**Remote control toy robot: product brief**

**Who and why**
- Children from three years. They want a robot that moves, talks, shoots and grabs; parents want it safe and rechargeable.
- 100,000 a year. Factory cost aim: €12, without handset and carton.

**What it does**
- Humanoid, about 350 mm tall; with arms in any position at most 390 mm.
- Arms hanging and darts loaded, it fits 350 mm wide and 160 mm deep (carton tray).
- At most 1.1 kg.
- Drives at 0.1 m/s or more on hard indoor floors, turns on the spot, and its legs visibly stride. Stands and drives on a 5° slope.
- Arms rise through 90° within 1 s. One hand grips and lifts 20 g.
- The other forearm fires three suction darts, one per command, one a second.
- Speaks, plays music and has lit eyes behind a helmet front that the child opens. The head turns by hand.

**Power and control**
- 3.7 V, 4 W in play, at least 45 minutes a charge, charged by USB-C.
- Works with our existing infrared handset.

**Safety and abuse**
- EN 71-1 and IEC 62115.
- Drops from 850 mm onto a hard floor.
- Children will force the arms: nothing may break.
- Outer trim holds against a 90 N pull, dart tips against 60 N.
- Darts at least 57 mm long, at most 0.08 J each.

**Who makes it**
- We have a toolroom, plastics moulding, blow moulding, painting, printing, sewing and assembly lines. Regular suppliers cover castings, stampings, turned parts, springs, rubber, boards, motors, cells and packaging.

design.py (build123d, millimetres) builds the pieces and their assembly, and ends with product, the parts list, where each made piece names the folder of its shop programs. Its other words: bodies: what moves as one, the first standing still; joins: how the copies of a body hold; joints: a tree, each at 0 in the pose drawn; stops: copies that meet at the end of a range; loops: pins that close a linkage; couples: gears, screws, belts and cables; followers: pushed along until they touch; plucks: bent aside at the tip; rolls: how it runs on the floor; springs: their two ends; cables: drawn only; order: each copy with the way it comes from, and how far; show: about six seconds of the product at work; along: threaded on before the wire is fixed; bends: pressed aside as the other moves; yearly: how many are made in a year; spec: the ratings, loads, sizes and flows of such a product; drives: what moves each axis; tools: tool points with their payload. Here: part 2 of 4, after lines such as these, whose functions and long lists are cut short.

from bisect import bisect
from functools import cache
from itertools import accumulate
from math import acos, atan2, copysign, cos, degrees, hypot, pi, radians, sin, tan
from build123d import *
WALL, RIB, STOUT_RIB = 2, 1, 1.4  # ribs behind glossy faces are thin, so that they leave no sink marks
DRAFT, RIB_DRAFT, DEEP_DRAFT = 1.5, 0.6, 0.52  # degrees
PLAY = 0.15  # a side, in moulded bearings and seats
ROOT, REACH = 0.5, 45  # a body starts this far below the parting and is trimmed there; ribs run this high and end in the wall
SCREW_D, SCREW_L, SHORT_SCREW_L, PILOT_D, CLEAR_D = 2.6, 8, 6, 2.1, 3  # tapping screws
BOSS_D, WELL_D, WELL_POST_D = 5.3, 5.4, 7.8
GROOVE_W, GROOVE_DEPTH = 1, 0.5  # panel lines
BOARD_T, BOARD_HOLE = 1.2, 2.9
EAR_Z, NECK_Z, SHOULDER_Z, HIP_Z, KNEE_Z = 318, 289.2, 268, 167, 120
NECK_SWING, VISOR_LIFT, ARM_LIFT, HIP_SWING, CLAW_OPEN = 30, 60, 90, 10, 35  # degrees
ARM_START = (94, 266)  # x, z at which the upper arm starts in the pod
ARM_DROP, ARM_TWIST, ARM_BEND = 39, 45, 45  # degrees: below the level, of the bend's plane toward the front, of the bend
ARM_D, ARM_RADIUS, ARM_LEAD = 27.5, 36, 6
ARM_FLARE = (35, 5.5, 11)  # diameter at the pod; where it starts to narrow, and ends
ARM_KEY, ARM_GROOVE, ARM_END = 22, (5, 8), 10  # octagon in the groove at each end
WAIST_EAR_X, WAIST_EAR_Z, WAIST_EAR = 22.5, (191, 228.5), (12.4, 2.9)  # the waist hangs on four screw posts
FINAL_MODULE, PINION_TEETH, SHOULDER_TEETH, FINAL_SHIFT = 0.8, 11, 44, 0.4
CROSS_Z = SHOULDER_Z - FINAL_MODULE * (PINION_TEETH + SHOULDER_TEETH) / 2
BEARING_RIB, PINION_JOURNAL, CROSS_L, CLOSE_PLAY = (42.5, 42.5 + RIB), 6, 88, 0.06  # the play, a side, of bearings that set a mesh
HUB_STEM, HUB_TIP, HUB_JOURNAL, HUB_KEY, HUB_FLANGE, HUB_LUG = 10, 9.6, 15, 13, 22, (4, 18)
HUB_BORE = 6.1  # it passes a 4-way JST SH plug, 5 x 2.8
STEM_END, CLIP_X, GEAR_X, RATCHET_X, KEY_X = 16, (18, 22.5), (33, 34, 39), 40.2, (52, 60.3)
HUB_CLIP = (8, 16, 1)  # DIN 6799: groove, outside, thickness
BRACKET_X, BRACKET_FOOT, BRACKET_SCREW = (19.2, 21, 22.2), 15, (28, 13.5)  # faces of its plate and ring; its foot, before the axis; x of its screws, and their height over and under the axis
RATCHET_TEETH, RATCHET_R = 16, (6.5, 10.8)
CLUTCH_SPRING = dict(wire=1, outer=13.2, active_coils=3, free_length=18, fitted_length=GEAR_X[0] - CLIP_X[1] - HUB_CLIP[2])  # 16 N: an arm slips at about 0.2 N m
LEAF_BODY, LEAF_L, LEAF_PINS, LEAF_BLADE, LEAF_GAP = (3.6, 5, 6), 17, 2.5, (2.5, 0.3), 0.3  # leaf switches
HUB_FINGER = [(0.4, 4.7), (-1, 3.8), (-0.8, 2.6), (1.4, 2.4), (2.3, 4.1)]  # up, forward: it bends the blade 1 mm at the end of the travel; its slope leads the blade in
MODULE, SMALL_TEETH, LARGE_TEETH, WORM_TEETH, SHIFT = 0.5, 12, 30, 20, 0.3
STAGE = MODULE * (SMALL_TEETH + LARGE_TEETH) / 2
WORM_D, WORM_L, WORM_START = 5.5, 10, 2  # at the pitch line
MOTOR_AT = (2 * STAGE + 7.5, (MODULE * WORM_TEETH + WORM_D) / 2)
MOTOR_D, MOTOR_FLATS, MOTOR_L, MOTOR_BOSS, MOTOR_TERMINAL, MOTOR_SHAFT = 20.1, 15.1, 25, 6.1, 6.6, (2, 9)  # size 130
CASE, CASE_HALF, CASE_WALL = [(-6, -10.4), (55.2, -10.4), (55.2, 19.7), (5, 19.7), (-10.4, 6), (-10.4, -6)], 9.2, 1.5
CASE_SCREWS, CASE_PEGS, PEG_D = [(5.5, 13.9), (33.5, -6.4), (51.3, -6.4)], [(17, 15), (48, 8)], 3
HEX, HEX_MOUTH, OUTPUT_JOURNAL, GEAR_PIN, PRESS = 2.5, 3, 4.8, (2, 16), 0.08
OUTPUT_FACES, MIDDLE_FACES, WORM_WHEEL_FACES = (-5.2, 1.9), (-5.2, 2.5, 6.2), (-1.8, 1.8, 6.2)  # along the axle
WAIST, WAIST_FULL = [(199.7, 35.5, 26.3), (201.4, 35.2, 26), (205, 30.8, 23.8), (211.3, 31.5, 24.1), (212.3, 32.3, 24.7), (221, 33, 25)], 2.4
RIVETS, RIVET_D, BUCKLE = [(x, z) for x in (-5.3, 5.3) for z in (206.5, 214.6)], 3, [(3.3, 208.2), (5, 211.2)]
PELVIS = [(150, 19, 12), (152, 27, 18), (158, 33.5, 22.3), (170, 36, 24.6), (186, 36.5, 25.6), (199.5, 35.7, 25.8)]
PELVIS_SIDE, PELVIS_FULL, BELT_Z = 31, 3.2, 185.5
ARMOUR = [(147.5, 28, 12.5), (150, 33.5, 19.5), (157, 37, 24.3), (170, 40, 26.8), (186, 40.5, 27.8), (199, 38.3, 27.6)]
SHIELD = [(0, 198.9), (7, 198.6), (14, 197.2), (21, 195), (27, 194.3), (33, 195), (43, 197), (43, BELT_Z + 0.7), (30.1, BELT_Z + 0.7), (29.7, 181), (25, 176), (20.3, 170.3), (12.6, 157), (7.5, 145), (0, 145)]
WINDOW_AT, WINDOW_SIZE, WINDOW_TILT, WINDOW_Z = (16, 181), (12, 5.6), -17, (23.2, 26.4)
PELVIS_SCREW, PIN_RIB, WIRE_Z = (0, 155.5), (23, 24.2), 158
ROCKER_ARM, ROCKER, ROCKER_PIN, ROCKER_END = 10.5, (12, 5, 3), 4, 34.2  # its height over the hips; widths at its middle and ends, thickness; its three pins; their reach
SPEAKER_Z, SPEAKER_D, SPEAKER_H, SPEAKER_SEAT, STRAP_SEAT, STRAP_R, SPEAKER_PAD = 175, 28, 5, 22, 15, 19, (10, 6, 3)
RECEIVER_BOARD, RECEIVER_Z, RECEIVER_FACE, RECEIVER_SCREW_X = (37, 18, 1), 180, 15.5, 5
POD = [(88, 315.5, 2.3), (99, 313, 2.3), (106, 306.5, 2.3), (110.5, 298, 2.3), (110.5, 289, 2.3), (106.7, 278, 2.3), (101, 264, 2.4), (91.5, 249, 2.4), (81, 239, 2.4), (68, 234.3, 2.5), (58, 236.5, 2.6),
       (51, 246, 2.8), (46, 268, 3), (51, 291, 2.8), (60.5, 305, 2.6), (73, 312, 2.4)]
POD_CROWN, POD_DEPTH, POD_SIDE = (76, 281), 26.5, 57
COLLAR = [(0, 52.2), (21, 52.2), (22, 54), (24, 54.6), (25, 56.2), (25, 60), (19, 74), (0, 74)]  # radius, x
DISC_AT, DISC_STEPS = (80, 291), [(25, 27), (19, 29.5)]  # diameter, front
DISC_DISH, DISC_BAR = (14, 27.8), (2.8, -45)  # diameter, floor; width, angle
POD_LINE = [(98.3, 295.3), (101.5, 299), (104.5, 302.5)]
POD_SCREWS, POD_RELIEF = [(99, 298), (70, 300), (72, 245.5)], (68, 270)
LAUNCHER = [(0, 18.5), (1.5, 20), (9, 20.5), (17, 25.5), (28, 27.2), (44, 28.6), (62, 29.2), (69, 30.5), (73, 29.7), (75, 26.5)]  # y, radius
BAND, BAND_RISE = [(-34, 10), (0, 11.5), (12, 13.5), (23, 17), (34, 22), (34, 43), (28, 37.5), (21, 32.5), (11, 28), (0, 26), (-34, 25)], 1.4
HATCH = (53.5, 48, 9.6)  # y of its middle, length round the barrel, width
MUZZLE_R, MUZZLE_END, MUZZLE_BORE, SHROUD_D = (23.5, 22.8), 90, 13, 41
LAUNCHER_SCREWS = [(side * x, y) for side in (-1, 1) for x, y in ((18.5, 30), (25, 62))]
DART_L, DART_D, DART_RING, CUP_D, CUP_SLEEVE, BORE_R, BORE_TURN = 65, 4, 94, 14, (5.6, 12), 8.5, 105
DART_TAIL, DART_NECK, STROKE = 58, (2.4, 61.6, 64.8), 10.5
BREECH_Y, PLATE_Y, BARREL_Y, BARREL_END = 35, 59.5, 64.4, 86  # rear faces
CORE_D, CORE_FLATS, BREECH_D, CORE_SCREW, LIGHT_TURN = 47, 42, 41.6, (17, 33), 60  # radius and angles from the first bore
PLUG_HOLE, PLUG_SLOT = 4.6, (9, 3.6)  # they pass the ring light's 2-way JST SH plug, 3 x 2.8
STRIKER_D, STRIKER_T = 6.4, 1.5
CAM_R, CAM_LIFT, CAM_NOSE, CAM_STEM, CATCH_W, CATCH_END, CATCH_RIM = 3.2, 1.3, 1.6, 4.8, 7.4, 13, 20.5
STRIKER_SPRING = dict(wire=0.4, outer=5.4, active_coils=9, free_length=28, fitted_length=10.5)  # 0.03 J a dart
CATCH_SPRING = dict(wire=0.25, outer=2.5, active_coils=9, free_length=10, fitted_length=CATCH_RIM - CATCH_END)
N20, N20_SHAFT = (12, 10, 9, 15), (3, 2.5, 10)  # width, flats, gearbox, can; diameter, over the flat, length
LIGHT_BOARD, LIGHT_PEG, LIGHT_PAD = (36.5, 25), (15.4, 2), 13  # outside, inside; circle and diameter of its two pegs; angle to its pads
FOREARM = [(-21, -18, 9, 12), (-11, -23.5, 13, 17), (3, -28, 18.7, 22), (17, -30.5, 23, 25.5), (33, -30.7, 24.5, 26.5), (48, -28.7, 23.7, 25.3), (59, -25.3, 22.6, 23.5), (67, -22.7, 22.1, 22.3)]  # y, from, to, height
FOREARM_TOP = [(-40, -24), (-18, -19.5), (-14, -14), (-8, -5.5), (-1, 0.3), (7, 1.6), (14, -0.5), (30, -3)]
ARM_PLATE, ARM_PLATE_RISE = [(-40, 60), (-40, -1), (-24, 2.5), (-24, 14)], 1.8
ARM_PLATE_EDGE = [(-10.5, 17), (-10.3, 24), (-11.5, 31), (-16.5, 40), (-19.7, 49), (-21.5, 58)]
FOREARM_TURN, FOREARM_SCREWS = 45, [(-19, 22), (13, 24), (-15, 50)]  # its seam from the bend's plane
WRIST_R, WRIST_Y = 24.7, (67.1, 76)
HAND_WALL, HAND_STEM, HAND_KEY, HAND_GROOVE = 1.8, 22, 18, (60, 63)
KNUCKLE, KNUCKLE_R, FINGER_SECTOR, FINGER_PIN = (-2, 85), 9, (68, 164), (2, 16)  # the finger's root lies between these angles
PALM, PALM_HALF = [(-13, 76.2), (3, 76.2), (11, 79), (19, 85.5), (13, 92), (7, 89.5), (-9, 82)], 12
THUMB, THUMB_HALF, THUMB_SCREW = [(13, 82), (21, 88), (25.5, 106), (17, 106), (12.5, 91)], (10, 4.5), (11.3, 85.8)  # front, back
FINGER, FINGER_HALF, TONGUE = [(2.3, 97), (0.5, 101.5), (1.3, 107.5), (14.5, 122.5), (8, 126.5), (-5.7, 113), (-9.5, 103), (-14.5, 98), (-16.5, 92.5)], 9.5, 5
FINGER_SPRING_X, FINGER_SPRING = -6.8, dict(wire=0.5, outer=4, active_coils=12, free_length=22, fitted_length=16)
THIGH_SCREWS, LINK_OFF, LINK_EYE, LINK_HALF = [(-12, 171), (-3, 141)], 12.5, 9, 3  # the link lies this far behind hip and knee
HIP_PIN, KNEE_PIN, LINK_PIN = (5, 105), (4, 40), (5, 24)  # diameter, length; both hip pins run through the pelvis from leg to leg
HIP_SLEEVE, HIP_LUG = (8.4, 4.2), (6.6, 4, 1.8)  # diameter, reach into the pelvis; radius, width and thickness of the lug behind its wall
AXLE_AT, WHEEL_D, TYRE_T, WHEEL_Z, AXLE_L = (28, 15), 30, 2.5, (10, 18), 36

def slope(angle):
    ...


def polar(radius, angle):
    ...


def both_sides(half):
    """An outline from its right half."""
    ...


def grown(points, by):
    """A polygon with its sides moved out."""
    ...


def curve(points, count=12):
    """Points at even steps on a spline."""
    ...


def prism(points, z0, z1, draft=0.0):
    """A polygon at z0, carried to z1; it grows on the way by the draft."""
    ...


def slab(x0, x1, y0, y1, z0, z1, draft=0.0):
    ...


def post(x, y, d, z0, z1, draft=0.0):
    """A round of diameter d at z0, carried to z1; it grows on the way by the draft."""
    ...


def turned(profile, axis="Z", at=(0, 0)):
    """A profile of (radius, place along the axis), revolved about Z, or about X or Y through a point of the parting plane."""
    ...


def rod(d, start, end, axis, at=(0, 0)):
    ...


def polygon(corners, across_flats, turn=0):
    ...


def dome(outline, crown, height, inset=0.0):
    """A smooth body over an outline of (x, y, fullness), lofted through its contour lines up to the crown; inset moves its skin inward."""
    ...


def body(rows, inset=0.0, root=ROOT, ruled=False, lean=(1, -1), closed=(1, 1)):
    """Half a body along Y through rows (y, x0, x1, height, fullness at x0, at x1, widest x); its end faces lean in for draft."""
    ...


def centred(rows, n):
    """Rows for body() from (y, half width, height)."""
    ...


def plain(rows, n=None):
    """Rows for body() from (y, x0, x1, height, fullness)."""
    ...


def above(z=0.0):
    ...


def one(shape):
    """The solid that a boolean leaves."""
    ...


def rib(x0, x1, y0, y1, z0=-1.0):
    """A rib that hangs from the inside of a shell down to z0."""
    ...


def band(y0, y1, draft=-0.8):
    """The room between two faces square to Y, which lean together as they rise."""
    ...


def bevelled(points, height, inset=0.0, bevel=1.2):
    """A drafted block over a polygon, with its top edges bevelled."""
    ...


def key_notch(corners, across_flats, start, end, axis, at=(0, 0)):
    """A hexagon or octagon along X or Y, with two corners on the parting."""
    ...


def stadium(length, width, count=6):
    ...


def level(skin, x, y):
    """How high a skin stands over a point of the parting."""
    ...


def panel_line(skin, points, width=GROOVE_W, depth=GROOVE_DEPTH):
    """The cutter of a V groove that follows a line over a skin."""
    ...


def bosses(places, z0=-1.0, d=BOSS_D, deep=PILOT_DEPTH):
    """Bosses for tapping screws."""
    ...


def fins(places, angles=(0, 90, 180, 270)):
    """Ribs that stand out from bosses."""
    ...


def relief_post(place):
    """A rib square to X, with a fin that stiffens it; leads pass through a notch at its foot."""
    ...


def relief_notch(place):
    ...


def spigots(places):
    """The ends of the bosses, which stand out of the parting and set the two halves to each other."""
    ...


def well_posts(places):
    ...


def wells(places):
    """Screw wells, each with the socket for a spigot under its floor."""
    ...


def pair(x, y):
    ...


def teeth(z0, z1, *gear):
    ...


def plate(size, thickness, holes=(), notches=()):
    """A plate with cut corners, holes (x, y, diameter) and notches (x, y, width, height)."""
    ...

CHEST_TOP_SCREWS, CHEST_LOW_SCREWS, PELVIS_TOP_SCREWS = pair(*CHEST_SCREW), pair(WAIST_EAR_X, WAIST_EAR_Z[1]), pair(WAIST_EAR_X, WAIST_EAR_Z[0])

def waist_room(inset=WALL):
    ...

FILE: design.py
def make_waist_half():
    low, high, (ear, thick) = WAIST[0][0], WAIST[-1][0], WAIST_EAR
    skin = body(centred(WAIST, WAIST_FULL), ruled=True, lean=(0.7, -0.7))
    with BuildPart() as waist:
        add(skin)
        add(above(), mode=Mode.INTERSECT)
        add(waist_room(), mode=Mode.SUBTRACT)
        for ends in (BUCKLE, pair(BUCKLE[0][0] + 0.3, BUCKLE[0][1]), [(-x, y) for x, y in BUCKLE]):
            add(panel_line(skin, curve(ends, 2)), mode=Mode.SUBTRACT)
        for x, y in RIVETS:
            add(Pos(x, y, level(skin, x, y)) * turned([(0, -0.8), (RIVET_D / 2, -0.8), (RIVET_D / 2, 0.2), (RIVET_D / 3, 0.9), (0, 1.2)]))
        with BuildSketch():
            for y, root in zip(WAIST_EAR_Z, (low + 1, high - 1)):
                with Locations(pair(WAIST_EAR_X, (y + root) / 2)):
                    Rectangle(ear - 0.4, abs(y - root))
                with Locations(pair(WAIST_EAR_X, y)):
                    Circle(ear / 2 - 0.2)
                    Circle(WELL_POST_D / 2 + PLAY, mode=Mode.SUBTRACT)
        extrude(amount=thick)
    return waist.part


@cache
def pelvis_skin(inset):
    tee = both_sides([(0, 210), (45, 210), (45, BELT_Z), (PELVIS_SIDE, BELT_Z), (PELVIS_SIDE, 140), (0, 140)])
    skin = body(centred(PELVIS, PELVIS_FULL), inset) & prism(grown(tee, -inset), -2, REACH, -1)
    edge = [Wire.make_polygon([(*p, z) for p in grown(both_sides(SHIELD), -by - inset)]) for z, by in ((-2, -0.4), (20, 0), (30, 3 - inset / 2))]
    armour = body(centred(ARMOUR, PELVIS_FULL), inset * 1.15, root=0.8) & Solid.make_loft(edge, ruled=True)
    return one(one(skin).fuse(one(armour)))


ROCKER_Z = HIP_Z + ROCKER_ARM
STRAP_SCREWS = pair(STRAP_R, SPEAKER_Z)


def pelvis_ribs():
    """At each side a box for the hips' pins; webs from the screw posts to the top wall and to the floor."""
    low, high = HIP_Z - 6, HIP_Z + 6
    side = [rib(*PIN_RIB, low, high), *(rib(PIN_RIB[0] + 0.5, PELVIS_SIDE, y, y + RIB) for y in (low, high - RIB)),
            rib(WAIST_EAR_X - RIB / 2, WAIST_EAR_X + RIB / 2, WAIST_EAR_Z[0] + 2, PELVIS[-1][0], WAIST_EAR[1] + 0.4)]
    return [*side, *(r.mirror(Plane.YZ) for r in side), rib(-RIB / 2, RIB / 2, PELVIS[0][0] - 3, PELVIS_SCREW[1] - 2)]


def pelvis_notches(front):
    """The side walls pass the thighs' sleeves, the rocker and the leads. The front pin lies in the front shell's ribs, the rear one at the ends of slots in the back shell."""
    ear, top, wall, r = WAIST_EAR_X + WAIST_EAR[0] / 2, PELVIS[-1][0], (PELVIS_SIDE - WALL - 2, PELVIS_SIDE + 2), HIP_PIN[0] / 2 + 0.03
    side = [rod(HIP_SLEEVE[0] + 0.4, *wall, "X", (0, HIP_Z)), rod(4, *wall, "X", (0, WIRE_Z)), slab(*wall, ROCKER_Z - 2.6, ROCKER_Z + 2.6, -1, 5, -1)]
    if front:
        side.append(rod(2 * r, PIN_RIB[0] - 1, PIN_RIB[1] + 1, "X", (0, HIP_Z)))
    else:
        slot = [(HIP_Z - r - 0.13, -1), (HIP_Z + r + 0.13, -1), *[(HIP_Z + y, LINK_OFF + 0.1 + z) for y, z in (polar(r, 180 * k / 8) for k in range(9))]]
        side.append(Plane.YZ * prism(slot, PIN_RIB[0] - 1, wall[1]))
    opening = prism(both_sides([(ear + 0.3, -1), (ear + 0.2, WAIST_EAR[1] + PLAY), (15.7, WAIST_EAR[1] + PLAY), (15, 21), (0, 21)]), -top - 2, 3 - top)
    return [Plane.XZ * opening, *side, *(n.mirror(Plane.YZ) for n in side)]


def window_places():
    return [Pos(side * WINDOW_AT[0], WINDOW_AT[1]) * Rot(0, 0, side * WINDOW_TILT) for side in (-1, 1)]


def window_holes():
    outline = stadium(*WINDOW_SIZE)
    return [place * hole for place in window_places() for hole in (prism(grown(outline, 0.2), WINDOW_Z[0] - 1, 30, -DRAFT), prism(grown(outline, 1.75), WINDOW_Z[0], 19, 1))]


def make_pelvis_front():
    pads = [place * prism(grown(stadium(*WINDOW_SIZE), 1.5), WINDOW_Z[0], 30, 1) for place in window_places()]
    inside = [*pelvis_ribs(), *pads, *bosses([*PELVIS_TOP_SCREWS, PELVIS_SCREW]), *fins(PELVIS_TOP_SCREWS), *bosses(pair(RECEIVER_SCREW_X, RECEIVER_Z), RECEIVER_FACE)]
    with BuildPart() as shell:
        add(pelvis_skin(0))
        add(above(), mode=Mode.INTERSECT)
        add(pelvis_skin(WALL).cut(*inside), mode=Mode.SUBTRACT)
        add([*pelvis_notches(True), *window_holes()], mode=Mode.SUBTRACT)
        add(spigots([*PELVIS_TOP_SCREWS, PELVIS_SCREW]))
    return shell.part


def grille():
    places = [(0, 0), *[polar(r, 360 * k / count) for r, count in ((4.6, 6), (9.2, 12)) for k in range(count)]]
    return [post(x, SPEAKER_Z + y, 2.6, SPEAKER_SEAT, 30, 1) for x, y in places]


@cache
def pelvis_back():
    screws, r = [*PELVIS_TOP_SCREWS, PELVIS_SCREW], SPEAKER_D / 2
    seat = Pos(0, SPEAKER_Z) * turned([(r + 0.2, SPEAKER_SEAT - 2), (r + 1.4, SPEAKER_SEAT - 2), (r + 1.6, 30), (r - 2, 30), (r - 1.7, SPEAKER_SEAT), (r + PLAY, SPEAKER_SEAT)])
    with BuildPart() as shell:
        add(pelvis_skin(0))
        add(above(), mode=Mode.INTERSECT)
        add(pelvis_skin(WALL).cut(*pelvis_ribs(), *well_posts(screws), seat, *bosses(STRAP_SCREWS, STRAP_SEAT)), mode=Mode.SUBTRACT)
        add([*pelvis_notches(False), *wells(screws), *grille()], mode=Mode.SUBTRACT)
    return shell.part


def make_pelvis_back():
    return pelvis_back().mirror(Plane.XY)


def make_window():
    length, width = WINDOW_SIZE
    with BuildPart() as window:
        with BuildSketch():
            SlotOverall(length + 2.8, width + 2.8)
        extrude(amount=-1.2)
        add(prism(stadium(length, width), 0, WINDOW_Z[1] - WINDOW_Z[0], -DRAFT))
        add(prism(stadium(length - 2.6, width - 2.6), -1.3, WINDOW_Z[1] - WINDOW_Z[0] - 1.3, -DRAFT), mode=Mode.SUBTRACT)
    return window.part


def make_speaker_strap():
    with BuildPart() as strap:
        with BuildSketch():
            SlotCenterToCenter(2 * STRAP_R, 6.4)
        extrude(amount=WALL)
        with Locations(pair(STRAP_R, 0)):
            Hole(CLEAR_D / 2)
    return strap.part


def make_receiver_board():
    return plate(RECEIVER_BOARD, BOARD_T, [(*p, BOARD_HOLE) for p in pair(RECEIVER_SCREW_X, 0)])


def make_rocker():
    """Its ends lie in the thighs, over the hips: as one leg swings forward the other swings back, and the body stays upright between them."""
    (wide, narrow, thick), shoulder, r = ROCKER, PELVIS_SIDE + 0.2, ROCKER_PIN / 2
    with BuildPart() as rocker:
        with BuildSketch():
            Polygon(*both_sides([(wide / 2, -wide / 2), (shoulder, -narrow / 2), (shoulder, narrow / 2), (wide / 2, wide / 2)]), align=None)
        extrude(amount=thick / 2, both=True)
        for side in (-1, 1):
            add(turned([(radius, side * x) for radius, x in ((0, shoulder - 4), (r - 0.6, shoulder - 4), (r, shoulder - 1), (r, ROCKER_END - 0.5), (r - 0.5, ROCKER_END), (0, ROCKER_END))], "X"))
        Hole(r + CLOSE_PLAY)
    return rocker.part


def make_rocker_post():
    """It is pressed on both hip pins, and its web sets it between the pelvis's ribs. X is up, Y forward, Z along the pins."""
    d, seat, top = HIP_PIN[0], ROCKER_ARM - ROCKER[2] / 2 - 0.1, ROCKER_ARM + ROCKER[2] / 2 + 0.6
    with BuildPart() as part:
        with BuildSketch():
            Polygon((0, 3.5), (seat, 3.5), (seat, -4), (2, -LINK_OFF), (0, -LINK_OFF), align=None)
        extrude(amount=1.3, both=True)
        add(turned([(0, seat), (ROCKER_PIN / 2, seat), (ROCKER_PIN / 2, top - 0.5), (ROCKER_PIN / 2 - 0.5, top), (0, top)], "X"))
        for way in (-1, 1):
            add([*(post(0, y, d + 3.4, 0, 4 * way, -1) for y in (0, -LINK_OFF)), slab(-1, 1, d / 2 + 0.1 - LINK_OFF, -d / 2 - 0.1, 0, way * (PIN_RIB[0] - 0.3), -DEEP_DRAFT)])
        for y in (0, -LINK_OFF):
            add([post(0, y, d - PRESS, -4, 4), *(post(0, y, d + 0.2, 4 * way, 3.6 * way, -45) for way in (-1, 1))], mode=Mode.SUBTRACT)
    return part.part


# ======== Gearbox: worm 1:20, then 12:30 twice

def case_room(inset=CASE_WALL):
    return prism(grown(CASE, -inset), -1, CASE_HALF - inset, -1)


def case_holes():
    """The axle's bearing, and the notches for the motor's bearings and terminals."""
    u, v = MOTOR_AT
    terminals = [slab(u + MOTOR_L - 1, u + MOTOR_L + 4, v + way * MOTOR_TERMINAL - 0.9, v + way * MOTOR_TERMINAL + 0.9, -1, 1.6) for way in (-1, 1)]
    return [post(0, 0, OUTPUT_JOURNAL + 2 * CLOSE_PLAY, 6, CASE_HALF + 1, -RIB_DRAFT), rod(MOTOR_BOSS + 0.06, u - 3, u + MOTOR_L + 4, "X", (0, v)), *terminals]


def case_shell(inside, gear_faces, holes):
    """A half of the gearbox; gear_faces: how far from the parting the output gear, the middle gear and the worm wheel end."""
    u, v = MOTOR_AT
    seats = [post(k * STAGE, 0, 4.4 if k else OUTPUT_JOURNAL + 3, z + 0.2, REACH, 1) for k, z in enumerate(gear_faces)]
    pins = [post(k * STAGE, 0, GEAR_PIN[0] + 0.02, GEAR_PIN[1] / 2 + 0.2, 1, RIB_DRAFT) for k in (1, 2)]
    ribs = [rib(u - 1.45, u - 0.2, 2.5, 19), rib(u + 8, u + 8 + STOUT_RIB, v - 4, v + 4, MOTOR_FLATS / 2 + 0.02)]
    with BuildPart() as case:
        add(prism(CASE, 0, CASE_HALF, -1))
        add(case_room().cut(*seats, *ribs, *inside), mode=Mode.SUBTRACT)
        add([post(x, y, PEG_D, CASE_HALF, CASE_HALF + 2.5, -2) for x, y in CASE_PEGS])
        add(post(0, 0, OUTPUT_JOURNAL + 2.6, CASE_HALF, WHEEL_Z[0] - 0.2, -2))  # the wheel's hub runs against it, and so keeps the output gear in its track
        add([*case_holes(), *pins, *holes], mode=Mode.SUBTRACT)
    return case.part


def make_gearbox_case():
    with BuildPart() as case:
        add(case_shell([*bosses(CASE_SCREWS, deep=CASE_HALF - 0.5), *fins(CASE_SCREWS[:1], (120, 145))], (7, MIDDLE_FACES[2], WORM_WHEEL_FACES[2]), []))
        add(spigots(CASE_SCREWS))
    return case.part


@cache
def gearbox_cover():
    return case_shell([post(x, y, WELL_POST_D - 0.4, -1, REACH, RIB_DRAFT) for x, y in CASE_SCREWS], (6, -MIDDLE_FACES[0], -WORM_WHEEL_FACES[0]), wells(CASE_SCREWS))


def make_gearbox_cover():
    return gearbox_cover().mirror(Plane.XY)


def hex_bore(z0, z1, press=PRESS):
    """A press fit on hexagon bar, with a lead-in at each end."""
    bore = prism(polygon(6, HEX - press), z0, z1)
    return [bore, post(0, 0, HEX_MOUTH, z0, z0 + 0.5, -45), post(0, 0, HEX_MOUTH, z1, z1 - 0.5, -45)]


def pin_bore(z0, z1):
    """Narrowest in the middle, where the mould's two pins meet; a lead-in at each end."""
    return [cut for end, way in ((z0, 1), (z1, -1)) for cut in (post(0, 0, GEAR_PIN[0] + 0.08, (z0 + z1) / 2, end, DEEP_DRAFT), post(0, 0, GEAR_PIN[0] + 0.5, end, end + 0.3 * way, -45))]


def make_output_gear():
    back, face = OUTPUT_FACES
    with BuildPart() as gear:
        add(teeth(back, face, LARGE_TEETH, MODULE, -SHIFT))
        add(post(0, 0, 11, face, back + WALL, -1), mode=Mode.SUBTRACT)
        add([post(0, 0, OUTPUT_JOURNAL + 1.6, back, -6, -1), post(0, 0, OUTPUT_JOURNAL, -6, 0.5 - WHEEL_Z[0], -RIB_DRAFT), post(0, 0, OUTPUT_JOURNAL + 0.19, back + WALL, WHEEL_Z[0], -RIB_DRAFT)])
        add([*hex_bore(-4, 4), *(post(0, 0, HEX_MOUTH, 4 * way, (CASE_HALF + 1) * way, RIB_DRAFT) for way in (-1, 1))], mode=Mode.SUBTRACT)
    return gear.part


def make_middle_gear():
    start, step, end = MIDDLE_FACES
    with BuildPart() as gear:
        add(teeth(start, step, SMALL_TEETH, MODULE, SHIFT))
        add(teeth(step, end, LARGE_TEETH, MODULE, -SHIFT))
        add(pin_bore(start, end), mode=Mode.SUBTRACT)
    return gear.part


def make_worm_wheel():
    start, step, end = WORM_WHEEL_FACES
    with BuildPart() as gear:
        add(teeth(start, step, WORM_TEETH, MODULE))
        add(teeth(step, end, SMALL_TEETH, MODULE, SHIFT))
        add(pin_bore(start, end), mode=Mode.SUBTRACT)
    return gear.part


def make_worm():
    """One right-hand start; the thread's middle points along X at z = 0."""
    lead, pitch = pi * MODULE, WORM_D / 2
    tip, root = pitch + 0.9 * MODULE, pitch - 1.25 * MODULE
    half = lambda r: 180 * (lead / 2 - 0.08 - 2 * (r - pitch) * slope(20)) / lead
    radii = [root + (tip - root) * k / 6 for k in range(7)]
    flanks = [Edge.make_spline([Vector(polar(r, side * half(r))) for r in radii]) for side in (-1, 1)]
    lands = [Edge.make_three_point_arc(polar(r, -half(r)), polar(r, middle), polar(r, half(r))) for r, middle in ((tip, 0), (root, 180))]
    with BuildPart() as worm:
        add(Solid.extrude_linear_with_rotation(Face(Wire([*flanks, *lands])), (0, 0, 0), (0, 0, WORM_L), 360 * WORM_L / lead))
        add([turned([(root - 0.1, end), (tip + 1, end), (tip + 1, end + way * (tip + 1.1 - root))]) for end, way in ((0, 1), (WORM_L, -1))], mode=Mode.SUBTRACT)
        add(post(0, 0, MOTOR_SHAFT[0] - PRESS, 0, MOTOR_SHAFT[1] - WORM_START + 0.5), mode=Mode.SUBTRACT)
    return worm.part


def hex_bar(length):
    with BuildPart() as bar:
        with BuildSketch():
            RegularPolygon(HEX / 2, 6, major_radius=False)
        extrude(amount=length / 2, both=True)
    return bar.part


def make_axle():
    return hex_bar(AXLE_L)


def make_cross_shaft():
    return hex_bar(CROSS_L)


# ======== Shoulder drive. Z is the distance from the robot's middle; X is up while the arm hangs.

def make_shoulder_pinion():
    start, face, end = GEAR_X[1] - 1.5, GEAR_X[2] + 0.5, BEARING_RIB[1] + 1
    shoulder = BEARING_RIB[0] - 2 * PLAY
    with BuildPart() as pinion:
        add(teeth(start, face, PINION_TEETH, FINAL_MODULE, FINAL_SHIFT))
        add([post(0, 0, PINION_JOURNAL + 1.2, face, shoulder, -1), post(0, 0, PINION_JOURNAL, shoulder, end, -RIB_DRAFT)])
        add([*hex_bore(start, face), post(0, 0, HEX_MOUTH, face, end, 1)], mode=Mode.SUBTRACT)
    return pinion.part


def ratchet(base, way, turn):
    """A ring of V teeth that stand on a face; they ride over their mates when the arm is forced."""
    (inner, outer), high, step = RATCHET_R, RATCHET_X - GEAR_X[2], 180 / RATCHET_TEETH
    section = lambda r: Wire.make_polygon([(r, side * r * slope(step) * wide, base + way * z) for side, wide, z in ((-1, 0.9, 0), (1, 0.9, 0), (1, 0.1, 0.8 * high), (-1, 0.1, 0.8 * high))])
    tooth = Solid.make_loft([section(inner), section(outer - 0.3)], ruled=True)
    return [tooth.rotate(Axis.Z, turn + 2 * step * k) for k in range(RATCHET_TEETH)]


def make_shoulder_gear():
    seat, back, face = GEAR_X
    with BuildPart() as gear:
        add(teeth(back, face, SHOULDER_TEETH, FINAL_MODULE, -FINAL_SHIFT).rotate(Axis.Z, 180 / SHOULDER_TEETH))
        add(post(0, 0, 29, back, face - 2.4, -3), mode=Mode.SUBTRACT)
        add(post(0, 0, HUB_STEM + 4.4, seat, face - 1, 2))
        add(ratchet(face, 1, 180 / RATCHET_TEETH))
        add(post(0, 0, HUB_STEM + 0.15, seat, face + 1, RIB_DRAFT), mode=Mode.SUBTRACT)
    return gear.part


def make_shoulder_hub():
    stem, flange, back, end = HUB_STEM / 2, HUB_FLANGE / 2, BEARING_RIB[0] - PLAY, KEY_X[1] + 1.7
    tip, groove, wide = HUB_TIP / 2, HUB_CLIP[0] / 2, HUB_CLIP[2] + 0.05  # DIN 6799 clips, size 8, one on each side of the bracket
    grooves = [point for x in CLIP_X for point in ((tip, x), (groove, x), (groove, x + wide), (tip, x + wide))]
    with BuildPart() as hub:
        with BuildSketch(Plane.XZ):
            Polygon((HUB_BORE / 2, STEM_END), (tip - 0.03, STEM_END), *grooves, (stem, RATCHET_X), (flange, RATCHET_X), (flange, back), (HUB_JOURNAL / 2, back), (HUB_JOURNAL / 2, KEY_X[0]), (5.5, KEY_X[0]),
                    (5.5, KEY_X[1]), (10, KEY_X[1]), (10, end), (4.9, end), (4.6, back + 1.5), (HUB_BORE / 2 + 0.25, back), align=None)
        revolve(axis=Axis.Z)
        add(prism(polygon(6, HUB_KEY), KEY_X[0], KEY_X[1]).cut(post(0, 0, 10.4, KEY_X[0], KEY_X[1])))
        add([slab(flange - 1, HUB_LUG[1], -HUB_LUG[0], HUB_LUG[0], RATCHET_X, back), *ratchet(RATCHET_X, -1, 0)])
        for finger in (HUB_FINGER, [(-y, -x) for x, y in HUB_FINGER]):  # one works the end switch with the arm down, the other with it up
            add(prism(finger, STEM_END, STEM_END - 4, -RIB_DRAFT).cut(post(0, 0, HUB_BORE + 0.04, STEM_END, STEM_END - 4, RIB_DRAFT)))
    return hub.part


@cache
def make_left_bracket():
    """The hub's inner bearing. It hangs on the cross shaft and lies on the gearbox, so that the whole drive goes into the chest as one unit. Y is forward."""
    (back, face, ring), (screw, spread), shaft = BRACKET_X, BRACKET_SCREW, CROSS_Z - SHOULDER_Z
    foot, half, shelf = BRACKET_FOOT + (screw - back) * slope(RIB_DRAFT), spread + 3.5, shaft - CASE[4][0] + 0.1
    with BuildPart() as bracket:
        with BuildSketch(Plane.XY.offset(back)):
            Polygon((half - 1, foot - 1), (1 - half, foot - 1), (shaft - 4, 2), (shaft - 4, -2), (shaft - 2, -4.5), (0, -8), (6, -5.5), align=None)
        extrude(amount=face - back)
        add([slab(-half, half, foot - WALL, foot, back, screw + 3, -RIB_DRAFT), post(0, 0, HUB_TIP + 4.4, face, ring, -1), slab(shelf, shelf + 1.6, -5, 5, back, 0.1, -RIB_DRAFT)])
        add([post(0, 0, HUB_TIP + 2 * CLOSE_PLAY, back, ring), post(0, 0, HUB_TIP + 1, ring, ring - 0.5, -45), post(shaft, 0, HEX_MOUTH + 0.6, back, face)], mode=Mode.SUBTRACT)
        for x in (-spread, spread):  # open slots for the screws
            add([Pos(x, 0, screw) * rod(SCREW_D + 0.2, foot - 3, foot + 1, "Y"), slab(x - SCREW_D / 2 - 0.1, x + SCREW_D / 2 + 0.1, foot - 3, foot + 1, screw, screw + 4, 1)], mode=Mode.SUBTRACT)
    return bracket.part


def make_right_bracket():
    return make_left_bracket().mirror(Plane.XZ)


def coil(spring):
    with BuildPart() as part:
        with BuildSketch():
            Circle(spring["outer"] / 2)
            Circle(spring["outer"] / 2 - spring["wire"], mode=Mode.SUBTRACT)
        extrude(amount=spring["fitted_length"])
    return part.part


def make_clutch_spring():
    return coil(CLUTCH_SPRING)

# ======== Shoulder pods and upper arms

@cache
def pod_skin(inset):
    start = COLLAR[0][1]
    profile = [(-9, start - 2), (COLLAR[1][0], start - 2), *COLLAR[1:-1], (-9, COLLAR[-1][1])]
    collar = turned([(max(r, 0), x) for r, x in grown(profile, -inset)], "X", (0, SHOULDER_Z)) & slab(start + inset, 120, 200, 340, 0, 30, -0.8)
    return one(one(dome(POD, POD_CROWN, POD_DEPTH, inset) & slab(POD_SIDE + inset, 120, 200, 340, 0, 30, -1)).fuse(one(collar)))


def arm_socket():
    """On a pod's parting: Y runs along the upper arm."""
    return Pos(*ARM_START) * Rot(0, 0, -90 - ARM_DROP)


def socket_ribs(y0, y1, half, key):
    """A thin rib that stands in a groove, and three webs across it that fill the groove's width."""
    middle = (y0 + y1) / 2
    return [rib(-half, half, middle - RIB / 2, middle + RIB / 2), *(rib(x - RIB / 2, x + RIB / 2, y0 + 0.2, y1 - 0.2) for x in (-key / 2 - 1.3, 0, key / 2 + 1.3))]


def pod_ribs():
    """The rib before the hub's end flange, with webs to the collar; the upper arm's socket; the leads' relief."""
    face = KEY_X[1] - 0.3
    hub = [rib(face - RIB, face, SHOULDER_Z - 26, SHOULDER_Z + 26), *(rib(COLLAR[0][1], face - RIB / 2, SHOULDER_Z + y - RIB / 2, SHOULDER_Z + y + RIB / 2) for y in (-9, 9))]
    return [*hub, *(arm_socket() * r for r in socket_ribs(-ARM_GROOVE[1], -ARM_GROOVE[0], 17, ARM_KEY)), *relief_post(Pos(*POD_RELIEF))]


def pod_notches():
    arm = [rod(ARM_FLARE[0] + 0.4, 0.1 - ARM_GROOVE[0], 16, "Y"), key_notch(8, ARM_KEY + 0.1, -ARM_END, 0, "Y")]
    return [key_notch(6, HUB_KEY + 0.1, KEY_X[0] - 1, KEY_X[1], "X", (0, SHOULDER_Z)), *(arm_socket() * notch for notch in arm), relief_notch(Pos(*POD_RELIEF))]


def disc_room():
    return post(*DISC_AT, DISC_STEPS[0][0] - 2 * WALL, 10, DISC_STEPS[0][1] - 1.5, -2)


@cache
def make_left_pod_front():
    (wide, step), (narrow, front) = DISC_STEPS
    dish, floor = DISC_DISH
    disc = turned([(0, 14), (wide / 2 + 0.3, 14), (wide / 2, step - 0.8), (wide / 2 - 0.8, step), (narrow / 2, step), (narrow / 2 - 0.1, front - 0.7), (narrow / 2 - 0.8, front), (dish / 2, front),
                   (dish / 2 - 0.6, floor), (0, floor)])
    bar = Rot(0, 0, DISC_BAR[1]) * slab(-dish / 2 - 0.5, dish / 2 + 0.5, -DISC_BAR[0] / 2 - 0.3, DISC_BAR[0] / 2 + 0.3, floor - 0.2, front + 0.3, -10)
    with BuildPart() as shell:
        add(pod_skin(0))
        add([Pos(*DISC_AT) * disc, Pos(*DISC_AT) * bar])
        add(panel_line(pod_skin(0), curve(POD_LINE, 4), 1.6, 0.6), mode=Mode.SUBTRACT)
        add(pod_skin(WALL).fuse(disc_room()).cut(*pod_ribs(), *bosses(POD_SCREWS)), mode=Mode.SUBTRACT)
        add(pod_notches(), mode=Mode.SUBTRACT)
        add(spigots(POD_SCREWS))
    return shell.part


@cache
def make_right_pod_back():
    """Turned over, it lies behind the right shoulder."""
    with BuildPart() as shell:
        add(pod_skin(0))
        add(pod_skin(WALL).cut(*pod_ribs(), *well_posts(POD_SCREWS)), mode=Mode.SUBTRACT)
        add([*pod_notches(), *wells(POD_SCREWS)], mode=Mode.SUBTRACT)
    return shell.part


def make_right_pod_front():
    return make_left_pod_front().mirror(Plane.YZ)


def make_left_pod_back():
    return make_right_pod_back().mirror(Plane.XY)


def arm_end():
    """From the start of the upper arm to its end; both have Y along the arm, which bends toward X."""
    return Pos(ARM_RADIUS, ARM_LEAD) * Rot(0, 0, -ARM_BEND) * Pos(-ARM_RADIUS, ARM_LEAD)


def arm_bend(r):
    section = Face(Wire.make_circle(r, Plane((0, ARM_LEAD, 0), x_dir=(0, 0, -1), z_dir=(0, 1, 0))))
    return Solid.revolve(section, ARM_BEND, Axis((ARM_RADIUS, ARM_LEAD, 0), (0, 0, -1)))


def arm_room(inset=WALL):
    r, neck, (flare, first, last) = ARM_D / 2 - inset, ARM_KEY / 2 - inset, ARM_FLARE
    root = [(0, -ARM_END - 1), (neck, -ARM_END - 1), (neck, inset - ARM_GROOVE[0] - 0.4), (flare / 2 - inset, inset - ARM_GROOVE[0] + 0.3), (flare / 2 - inset, first - inset / 3), (r - 1.5, last + 0.6), (0, last + 1)]
    end = [(0, -ARM_LEAD), (r, -ARM_LEAD), (r, ARM_GROOVE[0] - inset - 1), (neck, ARM_GROOVE[0] - inset + 0.5), (neck, ARM_END + 1), (0, ARM_END + 1)]
    return one(arm_bend(r).fuse(turned(root, "Y"), arm_end() * turned(end, "Y")))


def arm_pegs():
    """Two places in the bend where the halves are pegged together."""
    return [(ARM_RADIUS + x, ARM_LEAD + y) for x, y in (polar(ARM_RADIUS + side * (ARM_D / 2 - 3.3), 180 - 0.6 * ARM_BEND) for side in (-1, 1))]


@cache
def upper_arm_half():
    r, (flare, first, last), (near, far) = ARM_D / 2, ARM_FLARE, ARM_GROOVE
    root = turned([(0, -ARM_END - 1), (r, -ARM_END - 1), (r, -near - 1), (flare / 2, -near - 1), (flare / 2, first), (r - 1.5, last + 2.2), (0, last + 3)], "Y") & band(-ARM_END, 30)
    end = rod(ARM_D, -ARM_LEAD, ARM_END + 1, "Y") & band(-30, ARM_END)
    groove = lambda y0, y1: band(y0, y1, RIB_DRAFT).cut(key_notch(8, ARM_KEY, y0 - 1, y1 + 1, "Y")) & rod(flare + 1, y0 - 1, y1 + 1, "Y")
    with BuildPart() as arm:
        add([one(root), arm_bend(r), arm_end() * one(end)])
        add(above(), mode=Mode.INTERSECT)
        add([one(groove(-far, -near)), arm_end() * one(groove(near, far))], mode=Mode.SUBTRACT)
        add(arm_room().cut(*[post(x, y, 4.6, -1, 20, RIB_DRAFT) for x, y in arm_pegs()]), mode=Mode.SUBTRACT)
    return arm.part


def make_upper_arm_pegged():
    with BuildPart() as arm:
        add(upper_arm_half())
        add([Pos(x, y) * turned([(0, -2.2), (0.8, -2.2), (1.02, -1.9), (1.02, 0), (0, 0)]) for x, y in arm_pegs()])
    return arm.part


@cache
def upper_arm_holed():
    with BuildPart() as arm:
        add(upper_arm_half())
        add([post(x, y, 2, 0, 2.8) for x, y in arm_pegs()], mode=Mode.SUBTRACT)
    return arm.part


def make_upper_arm_holed():
    return upper_arm_holed().mirror(Plane.XY)


def elbow_notches(start):
    return [rod(ARM_D + 0.4, start, ARM_GROOVE[0] - 0.1, "Y"), key_notch(8, ARM_KEY + 0.1, 0, ARM_END, "Y")]


# ======== Dart launcher

@cache
def launcher_barrel(inset):
    (start, root), (end, mouth) = LAUNCHER[0], LAUNCHER[-1]
    profile = grown([(-9, start - 0.8), *[(r, y) for y, r in LAUNCHER], (-9, end + 1)], -inset)
    p = [Vector(0, y, -r) for r, y in profile[1:-1]]
    ends = [Vector(0, p[0].Y - root * slope(5), 0), Vector(0, p[-1].Y + mouth * slope(5), 0)]
    edges = [*Wire.make_polygon([p[-1], ends[1], ends[0], *p[:4]], close=False).edges(), Edge.make_spline(p[3:7]), Edge.make_spline(p[6:])]
    return Solid.revolve(Face(Wire(edges)), 360, Axis.Y)


MUZZLE_FLANGE = LAUNCHER[-1][0] - WALL - 0.1  # its front face, behind the shells' mouth
GEAR_MOTOR_BACK = BREECH_Y - N20[2]  # of its gearbox


def launcher_ribs():
    return [*socket_ribs(*ARM_GROOVE, 25, ARM_KEY), rib(-9, 9, GEAR_MOTOR_BACK - RIB - 0.2, GEAR_MOTOR_BACK - 0.2), rib(-32, 32, PLATE_Y - 0.3 - RIB, PLATE_Y - 0.3)]


def launcher_notches():
    seat = rod(BREECH_D + 0.3, PLATE_Y - 3, PLATE_Y + 1, "Y").cut(slab(-1, 1, 50, 70, BREECH_D / 2 - 1.6, 30, 2))  # the lug keys the breech
    return [*elbow_notches(-3), rod(N20[0] + 0.2, GEAR_MOTOR_BACK - 3, GEAR_MOTOR_BACK + 1, "Y"), seat, rod(2 * (MUZZLE_R[0] + PLAY), MUZZLE_FLANGE - 1, MUZZLE_END, "Y")]


def hatch_line():
    """A V groove round an oblong that lies across the seam."""
    y, length, width = HATCH
    radius = LAUNCHER[5][1] + (LAUNCHER[6][1] - LAUNCHER[5][1]) * 0.5
    straight = [(length - width) / 2 * k / 5 for k in range(-1, 5)]
    path = [*[(s, -width / 2, 0, -1) for s in straight], *[((length - width) / 2 + u * width / 2, v * width / 2, u, v) for u, v in (polar(1, 30 * k) for k in range(-3, 4))], *[(s, width / 2, 0, 1) for s in straight[::-1]]]
    spot = lambda s, along, r: (r * cos(s / radius), y + along, r * sin(s / radius))
    corners = [(0, -GROOVE_DEPTH), (GROOVE_W, GROOVE_DEPTH), (-GROOVE_W, GROOVE_DEPTH)]
    return Solid.make_loft([Wire.make_polygon([spot(s + u * side, along + v * side, radius + rise) for side, rise in corners]) for s, along, u, v in path])


def launcher_shell(inside, holes):
    with BuildPart() as shell:
        add(launcher_barrel(0))
        add(one(launcher_barrel(-BAND_RISE) & prism(BAND, -1, 32, -DRAFT)))
        add(above(), mode=Mode.INTERSECT)
        add(hatch_line(), mode=Mode.SUBTRACT)
        add(launcher_barrel(WALL).cut(*launcher_ribs(), *inside), mode=Mode.SUBTRACT)
        add([*launcher_notches(), *holes], mode=Mode.SUBTRACT)
    return shell.part


@cache
def launcher_front():
    with BuildPart() as shell:
        add(launcher_shell([*bosses(LAUNCHER_SCREWS), *(rib(x - 2.2, x + 2.2, PLATE_Y - 0.8, y - 1.5) for x, y in LAUNCHER_SCREWS if y > PLATE_Y)], []))
        add(spigots(LAUNCHER_SCREWS))
    return shell.part


def make_launcher_front():
    return launcher_front().mirror(Plane.XY)


def make_launcher_back():
    return launcher_shell(well_posts(LAUNCHER_SCREWS), wells(LAUNCHER_SCREWS))


# The launcher's core: Z along the arm, and the first bore on X.
BORES = [Rot(0, 0, 120 * k) for k in range(3)]
CORE_SCREWS = [polar(CORE_SCREW[0], CORE_SCREW[1] + 120 * k) for k in range(3)]
LIGHT_PEGS = pair(LIGHT_PEG[0], 0)
MUZZLE_PEGS = [polar(LIGHT_PEG[0], LIGHT_TURN + angle) for angle in (0, 180)]
LIGHT_LEADS = [polar(LIGHT_PEG[0], LIGHT_TURN + side * LIGHT_PAD) for side in (1, -1)]
PLUG_WAY = Rot(0, 0, LIGHT_TURN) * Pos(LIGHT_PEG[0], 0) * Rot(0, 0, 90)
CATCH_Y = (DART_NECK[1], BARREL_Y - 0.1)
SHOT_SWITCH = Rot(0, 0, 180) * Pos(LEAF_L + CAM_STEM / 2 + 0.3, LEAF_PINS / 2, PLATE_Y - WALL - LEAF_BODY[0] / 2)  # its blade lies between two spring tubes; it is set to a gauge as it is glued


def core_flats(inset=0.0):
    """The core is flat on two sides, where it passes the shells' front screws."""
    return Rot(0, 0, -BORE_TURN) * slab(inset - CORE_FLATS / 2, CORE_FLATS / 2 - inset, -30, 30, PLATE_Y, BARREL_END, -DEEP_DRAFT)


def make_breech():
    flange, outside, bore = PLATE_Y - WALL, STRIKER_D + 2.7, STRIKER_D + 0.2
    wide, flats = N20[0] / 2, N20[1] / 2
    with BuildPart() as breech:
        add(post(0, 0, BREECH_D, flange, PLATE_Y))
        add([b * post(BORE_R, 0, outside, BREECH_Y, flange, RIB_DRAFT) for b in BORES])
        add([SHOT_SWITCH * slab(-LEAF_BODY[2], 0, *sorted(way * (LEAF_BODY[1] / 2 + by) for by in (-0.02, 1.1)), -1, 2) for way in (-1, 1)])
        add([b * post(BORE_R, 0, bore, BREECH_Y + WALL, PLATE_Y, RIB_DRAFT) for b in BORES], mode=Mode.SUBTRACT)
        add([post(x, y, CLEAR_D, flange, PLATE_Y) for x, y in CORE_SCREWS], mode=Mode.SUBTRACT)
        add([post(0, 0, 2 * CAM_R + 0.6, flange, PLATE_Y), PLUG_WAY * post(0, 0, PLUG_HOLE, flange, PLATE_Y)], mode=Mode.SUBTRACT)
        add([Rot(0, 0, angle - BORE_TURN) * slab(BREECH_D / 2 - 1.8, 25, -1.3, 1.3, flange, PLATE_Y) for angle in (90, 270)], mode=Mode.SUBTRACT)
        for side in (-1, 1):  # jaws on the tubes' floors, which keep the gear motor from turning
            add(slab(-5.6, -2.6, *sorted((side * (flats + 0.08), side * (flats + 2.6))), BREECH_Y + 0.5, BREECH_Y - 2.9))
        add(slab(wide + 0.08, wide + 2, -2.5, 2.5, BREECH_Y + 0.5, BREECH_Y - 2.9))
    return breech.part


def make_catch_plate():
    with BuildPart() as part:
        with BuildSketch(Plane.XY.offset(PLATE_Y)):
            Circle(CORE_D / 2)
            Circle(CAM_R + 0.2, mode=Mode.SUBTRACT)
            with PolarLocations(BORE_R, 3):
                Circle(DART_D / 2 + 0.2, mode=Mode.SUBTRACT)
            with Locations(CORE_SCREWS):
                Circle(BOSS_D / 2 + 0.1, mode=Mode.SUBTRACT)
            with Locations(PLUG_WAY):
                Circle(PLUG_HOLE / 2, mode=Mode.SUBTRACT)
        extrude(amount=WALL)
        add(core_flats(), mode=Mode.INTERSECT)
    return part.part


def make_barrel():
    lid, face, half, spring = PLATE_Y + WALL, BARREL_Y + WALL, CATCH_W / 2 + PLAY, CATCH_SPRING["outer"] / 2 + PLAY
    channel = lambda by, start: [slab(start, CATCH_END + CAM_LIFT + 0.3 + by, -half - by, half + by, lid, BARREL_Y), slab(CATCH_END, CATCH_RIM + 2 * by, -spring - by, spring + by, lid, BARREL_Y)]
    with BuildPart() as barrel:
        add(post(0, 0, CORE_D, lid, face, -1))
        add(one(post(0, 0, CORE_D - 3, lid, BARREL_Y, -1) & core_flats(RIB)), mode=Mode.SUBTRACT)
        add([b * wall for b in BORES for wall in channel(1.2, CAM_R + 2)])
        add([b * room for b in BORES for room in channel(0, 0)], mode=Mode.SUBTRACT)
        add(core_flats(), mode=Mode.INTERSECT)
        add([post(x, y, BOSS_D, BARREL_Y, PLATE_Y, -1) for x, y in CORE_SCREWS])
        add(post(0, 0, LIGHT_BOARD[1] - 0.3, face, BARREL_END, -RIB_DRAFT).cut(post(0, 0, LIGHT_BOARD[1] - 3.5, face, BARREL_END, RIB_DRAFT)))
        add(post(0, 0, SHROUD_D, face, BARREL_END - 1, -RIB_DRAFT).cut(post(0, 0, SHROUD_D - 3.2, face, BARREL_END - 1, RIB_DRAFT)))
        add([b * post(BORE_R, 0, DART_D + 3.2, face, BARREL_END, -RIB_DRAFT) for b in BORES])
        add([b * post(BORE_R, 0, DART_D + 0.25, BARREL_Y, BARREL_END, 0.55) for b in BORES], mode=Mode.SUBTRACT)
        add([post(x, y, PILOT_D, PLATE_Y, face, -RIB_DRAFT) for x, y in CORE_SCREWS], mode=Mode.SUBTRACT)
        add([post(x, y, d, BARREL_Y, face) for x, y, d in ((0, 0, 2.7), *[(*p, LIGHT_PEG[1] + 0.2) for p in MUZZLE_PEGS[1:]])], mode=Mode.SUBTRACT)
        add(PLUG_WAY * prism(stadium(*PLUG_SLOT), BARREL_Y, face), mode=Mode.SUBTRACT)
    return barrel.part


def make_catch():
    """The rim of its hole lies in the dart's neck, until the cam pushes it outward."""
    hole, slot = DART_D / 2 + 0.3, 0.4
    with BuildPart() as catch:
        with BuildSketch(Plane.XY.offset(CATCH_Y[0])) as outline:
            with Locations(((CAM_R + CATCH_END) / 2, 0)):
                Rectangle(CATCH_END - CAM_R, CATCH_W)
            chamfer(outline.vertices(), 0.6)
            with Locations((BORE_R + DART_NECK[0] / 2 + 0.05 - hole - slot / 2, 0)):
                SlotCenterToCenter(slot, 2 * hole, mode=Mode.SUBTRACT)
        extrude(amount=CATCH_Y[1] - CATCH_Y[0])
    return catch.part


def make_striker():
    nose, face = DART_NECK[0] / 2, PLATE_Y - STROKE
    guide = STRIKER_SPRING["outer"] / 2 - STRIKER_SPRING["wire"] - 0.4
    with BuildPart() as striker:
        with BuildSketch(Plane.XZ):
            Polygon((0, DART_TAIL), (nose - 0.1, DART_TAIL), (nose, face), (STRIKER_D / 2, face), (STRIKER_D / 2, face - STRIKER_T), (guide, face - STRIKER_T), (guide - 0.1, face - 7.5), (guide - 0.6, face - 8),
                    (0, face - 8), align=None)
        revolve(axis=Axis.Z)
    return striker.part


def make_firing_cam():
    """Its nose points along X. Three ribs on the stem flick the shot switch; it opens where the cam is to rest, midway between two shots."""
    shaft, flat, length = N20_SHAFT
    centre = CAM_R + CAM_LIFT - CAM_NOSE
    flank = degrees(acos((CAM_R - CAM_NOSE) / centre))
    nose = lambda angle: Vector(centre, 0) + Vector(polar(CAM_NOSE, angle))
    with BuildPart() as cam:
        with BuildSketch(Plane.XY.offset(CATCH_Y[0])):
            with BuildLine():
                ThreePointArc(polar(CAM_R, flank), (-CAM_R, 0), polar(CAM_R, -flank))
                Line(polar(CAM_R, -flank), nose(-flank))
                ThreePointArc(nose(-flank), nose(0), nose(flank))
                Line(nose(flank), polar(CAM_R, flank))
            make_face()
        extrude(amount=CATCH_Y[1] - CATCH_Y[0])
        add([post(0, 0, 2.5, CATCH_Y[1], BARREL_Y + WALL), post(0, 0, CAM_STEM + 0.3, CATCH_Y[0], BREECH_Y + 1.2, -0.55)])
        add([Rot(0, 0, 120 * k + 45) * slab(1, CAM_R - 0.05, -0.7, 0.7, CATCH_Y[0], PLATE_Y - 6, -RIB_DRAFT) for k in range(3)])
        add(post(0, 0, shaft + 0.04, BREECH_Y, BREECH_Y + length + 0.6).cut(slab(-3, 3, flat - shaft / 2 + 0.02, 3, BREECH_Y, PLATE_Y)), mode=Mode.SUBTRACT)
    return cam.part


def make_striker_spring():
    return coil(STRIKER_SPRING)


def make_catch_spring():
    return coil(CATCH_SPRING)


def dart_end():
    return DART_TAIL + DART_L


def make_dart_shaft():
    """It lies along Y; the cone at its tail pushes the catch aside."""
    r, (neck, first, last) = DART_D / 2, DART_NECK
    ring = [(r, DART_RING - 0.4), (r - 0.25, DART_RING), (r, DART_RING + 0.4)]
    with BuildPart() as dart:
        with BuildSketch():
            Polygon((0, DART_TAIL), (neck / 2 - 0.2, DART_TAIL), (r, DART_TAIL + 2.4), (r, first), (neck / 2, first), (neck / 2, last), (r, last + 1), *ring, (r, dart_end() - 4.5), (0, dart_end() - 4.4), align=None)
        revolve(axis=Axis.Y)
    return dart.part


def make_dart_cup():
    end, r, sleeve = dart_end(), CUP_D / 2, CUP_SLEEVE[0] / 2
    start = end - 3 - CUP_SLEEVE[1]
    with BuildPart() as cup:
        with BuildSketch(Plane.XZ):
            with BuildLine():
                Polyline((r, end), (r, end - 0.9), (sleeve + 0.15, end - 3), (sleeve, start), (DART_D / 2, start), (DART_D / 2, end - 4.5), (0, end - 4.4), (0, end - 1.6))
                TangentArc((0, end - 1.6), (r, end), tangent=(1, 0))
            make_face()
        revolve(axis=Axis.Z)
    return cup.part


def light_pegs(places, root, board, tip):
    """They reach back from a ring's front wall, press the light board on its seat and key both."""
    r = LIGHT_PEG[1] / 2
    return [Pos(x, y) * turned([(0, tip), (r - 0.3, tip), (r, tip + 0.4), (r, board), (r + 0.6, board), (r + 0.6 + (root - board) * slope(RIB_DRAFT), root), (0, root)]) for x, y in places]


def make_muzzle_ring():
    (root, front), seat, end = MUZZLE_R, BARREL_Y + WALL, MUZZLE_END
    with BuildPart() as ring:
        with BuildSketch(Plane.XZ):
            Polygon((root - 1.7, seat), (root + 1.6, seat), (root + 1.5, MUZZLE_FLANGE), (root, MUZZLE_FLANGE), (front, end - 3.5), (front - 0.9, end - 3), (front - 1, end - 0.9), (front - 1.9, end), (front - 5, end),
                    (front - 5.5, end - 0.8), (MUZZLE_BORE, end - 0.8), (MUZZLE_BORE + 0.1, end - 2.6), (front - 3, end - 2.6), (front - 1.6, end - 4.6), align=None)
        revolve(axis=Axis.Z)
        add(light_pegs(MUZZLE_PEGS, end - 2, seat + BOARD_T, BARREL_Y + 0.4))
    return ring.part


def make_light_board():
    with BuildPart() as board:
        with BuildSketch():
            Circle(LIGHT_BOARD[0] / 2)
            Circle(LIGHT_BOARD[1] / 2, mode=Mode.SUBTRACT)
            with Locations(LIGHT_PEGS):
                Circle(LIGHT_PEG[1] / 2 + 0.1, mode=Mode.SUBTRACT)
        extrude(amount=BOARD_T)
    return board.part


# ======== Left forearm and claw

@cache
def forearm_skin(inset):
    skin = body(plain(FOREARM, 2), inset, lean=(1, -0.8))
    if not inset:
        skin = skin.fuse(one(body(plain(FOREARM, 2), -ARM_PLATE_RISE, root=0.8) & prism([*ARM_PLATE, *curve(ARM_PLATE_EDGE, 10)], -1, 32, -DRAFT)))
    return one(one(skin) & prism(grown([*FOREARM_TOP, (30, 90), (-40, 90)], -inset), -2, 32, -DRAFT))


def forearm_notches():
    end = FOREARM[-1][0]
    leads = slab(LIGHT_PEG[0] - 1.6, LIGHT_PEG[0] + 1.4, HAND_GROOVE[0] - 1, end + 1, -1, 4.8, -1)
    return [*elbow_notches(-25), key_notch(8, HAND_KEY + 0.1, HAND_GROOVE[0] - 1, HAND_GROOVE[1] + 1, "Y"), rod(HAND_STEM + 2 * PLAY, HAND_GROOVE[1] + 0.5, end + 1, "Y"),
            rod(LIGHT_PEG[1] + 0.2, end - 3, end + 1, "Y", LIGHT_PEGS[0]), leads]


def forearm_shell(inside, holes):
    with BuildPart() as shell:
        add(forearm_skin(0))
        add(above(), mode=Mode.INTERSECT)
        add(forearm_skin(WALL).cut(*socket_ribs(*ARM_GROOVE, 35, ARM_KEY), *socket_ribs(*HAND_GROOVE, 30, HAND_KEY), *inside), mode=Mode.SUBTRACT)
        add([*forearm_notches(), *holes], mode=Mode.SUBTRACT)
    return shell.part


def make_forearm_front():
    with BuildPart() as shell:
        add(forearm_shell(bosses(FOREARM_SCREWS), []))
        add(spigots(FOREARM_SCREWS))
    return shell.part


@cache
def forearm_back():
    return forearm_shell(well_posts(FOREARM_SCREWS), wells(FOREARM_SCREWS))


def make_forearm_back():
    return forearm_back().mirror(Plane.XY)


def make_wrist_ring():
    (start, end), r, seat = WRIST_Y, WRIST_R, FOREARM[-1][0]
    with BuildPart() as ring:
        with BuildSketch(Plane.XZ):
            Polygon((r - 1.7, start), (r, start), (r - 0.05, start + 2.5), (r - 0.5, start + 3), (r - 0.6, end - 2), (r - 2.6, end), (HAND_STEM / 2 + PLAY, end), (HAND_STEM / 2 + PLAY + 0.05, end - 1.8),
                    (r - 3.3, end - 1.8), (r - 2.2, end - 2.9), align=None)
        revolve(axis=Axis.Z)
        add(light_pegs(LIGHT_PEGS, end - 1, seat + BOARD_T, seat - 1.6))
    return ring.part


def about_knuckle(radius, angle):
    return tuple(a + b for a, b in zip(KNUCKLE, polar(radius, angle)))


def hand_skin(inset, thumb):
    (near, far), r = HAND_GROOVE, HAND_STEM / 2 - inset
    if inset:
        neck = HAND_KEY / 2 - inset
        stem = turned([(0, near - 3), (neck, near - 3), (neck, far + inset - 0.5), (r, far + inset + 0.3), (r, WRIST_Y[1] + 1.5), (r - 3.5, WRIST_Y[1] + 4.5), (0, WRIST_Y[1] + 5.5)], "Y")
    else:
        groove = band(near, far, RIB_DRAFT).cut(key_notch(8, HAND_KEY, near - 1, far + 1, "Y"))
        stem = one(rod(2 * r, near - 3, WRIST_Y[1] + 5, "Y") & band(near - WALL, WRIST_Y[1] + 3.5)).cut(groove)
    top = PALM_HALF - 0.6 - inset
    knuckle = Pos(*KNUCKLE) * turned([(0, -1), (KNUCKLE_R - inset, -1), (KNUCKLE_R - inset - 0.2, top - 1), (KNUCKLE_R - inset - 1.2, top), (0, top)])
    return one(stem.fuse(bevelled(PALM, PALM_HALF, inset), knuckle, bevelled(THUMB, thumb, inset)))


SPRING_FLOOR = KNUCKLE[1] - FINGER_SPRING["fitted_length"]


def hand_notches():
    """The slot whose ends stop the finger, the spring's channel and the seat of the finger's pin."""
    first, last = FINGER_SECTOR[0], FINGER_SECTOR[1] + CLAW_OPEN
    slot = [about_knuckle(3, first), *[about_knuckle(KNUCKLE_R + 2, first + (last - first) * k / 4) for k in range(5)], about_knuckle(3, last)]
    return [prism(slot, -1, TONGUE / 2 + 0.25), rod(FINGER_SPRING["outer"] + 0.4, SPRING_FLOOR, KNUCKLE[1], "Y", (FINGER_SPRING_X, 0)),
            post(*KNUCKLE, FINGER_PIN[0] + 0.02, FINGER_PIN[1] / 2 + 0.3, 1, RIB_DRAFT)]


def hand_shell(thumb, inside, holes):
    middle = (SPRING_FLOOR + KNUCKLE[1]) / 2
    seat_and_guide = [rib(-HAND_STEM / 2, FINGER_SPRING_X + 3.4, *span) for span in ((SPRING_FLOOR - STOUT_RIB, SPRING_FLOOR + 1), (middle - 1.2, middle + 0.6))]
    with BuildPart() as shell:
        add(hand_skin(0, thumb))
        add(above(), mode=Mode.INTERSECT)
        add(hand_skin(HAND_WALL, thumb).cut(*seat_and_guide, post(*KNUCKLE, 5, TONGUE / 2 + 0.1, REACH, 1), *inside), mode=Mode.SUBTRACT)
        for notch in (*hand_notches(), *holes):
            add(notch, mode=Mode.SUBTRACT)
    return shell.part


def make_hand_front():
    with BuildPart() as shell:
        add(hand_shell(THUMB_HALF[0], bosses([THUMB_SCREW], d=WELL_POST_D, deep=10), []))
        add(spigots([THUMB_SCREW]))
    return shell.part


@cache
def hand_back():
    return hand_shell(THUMB_HALF[1], well_posts([THUMB_SCREW]), wells([THUMB_SCREW]))


def make_hand_back():
    return hand_back().mirror(Plane.XY)


def finger_outline():
    first, last = FINGER_SECTOR
    return [*FINGER, *[about_knuckle(KNUCKLE_R + 0.5, last + (first - last) * k / 5) for k in range(6)]]


def finger_pocket():
    """It is cored from the back."""
    return prism(grown(finger_outline(), -1.6), -FINGER_HALF, FINGER_HALF - WALL, -RIB_DRAFT)
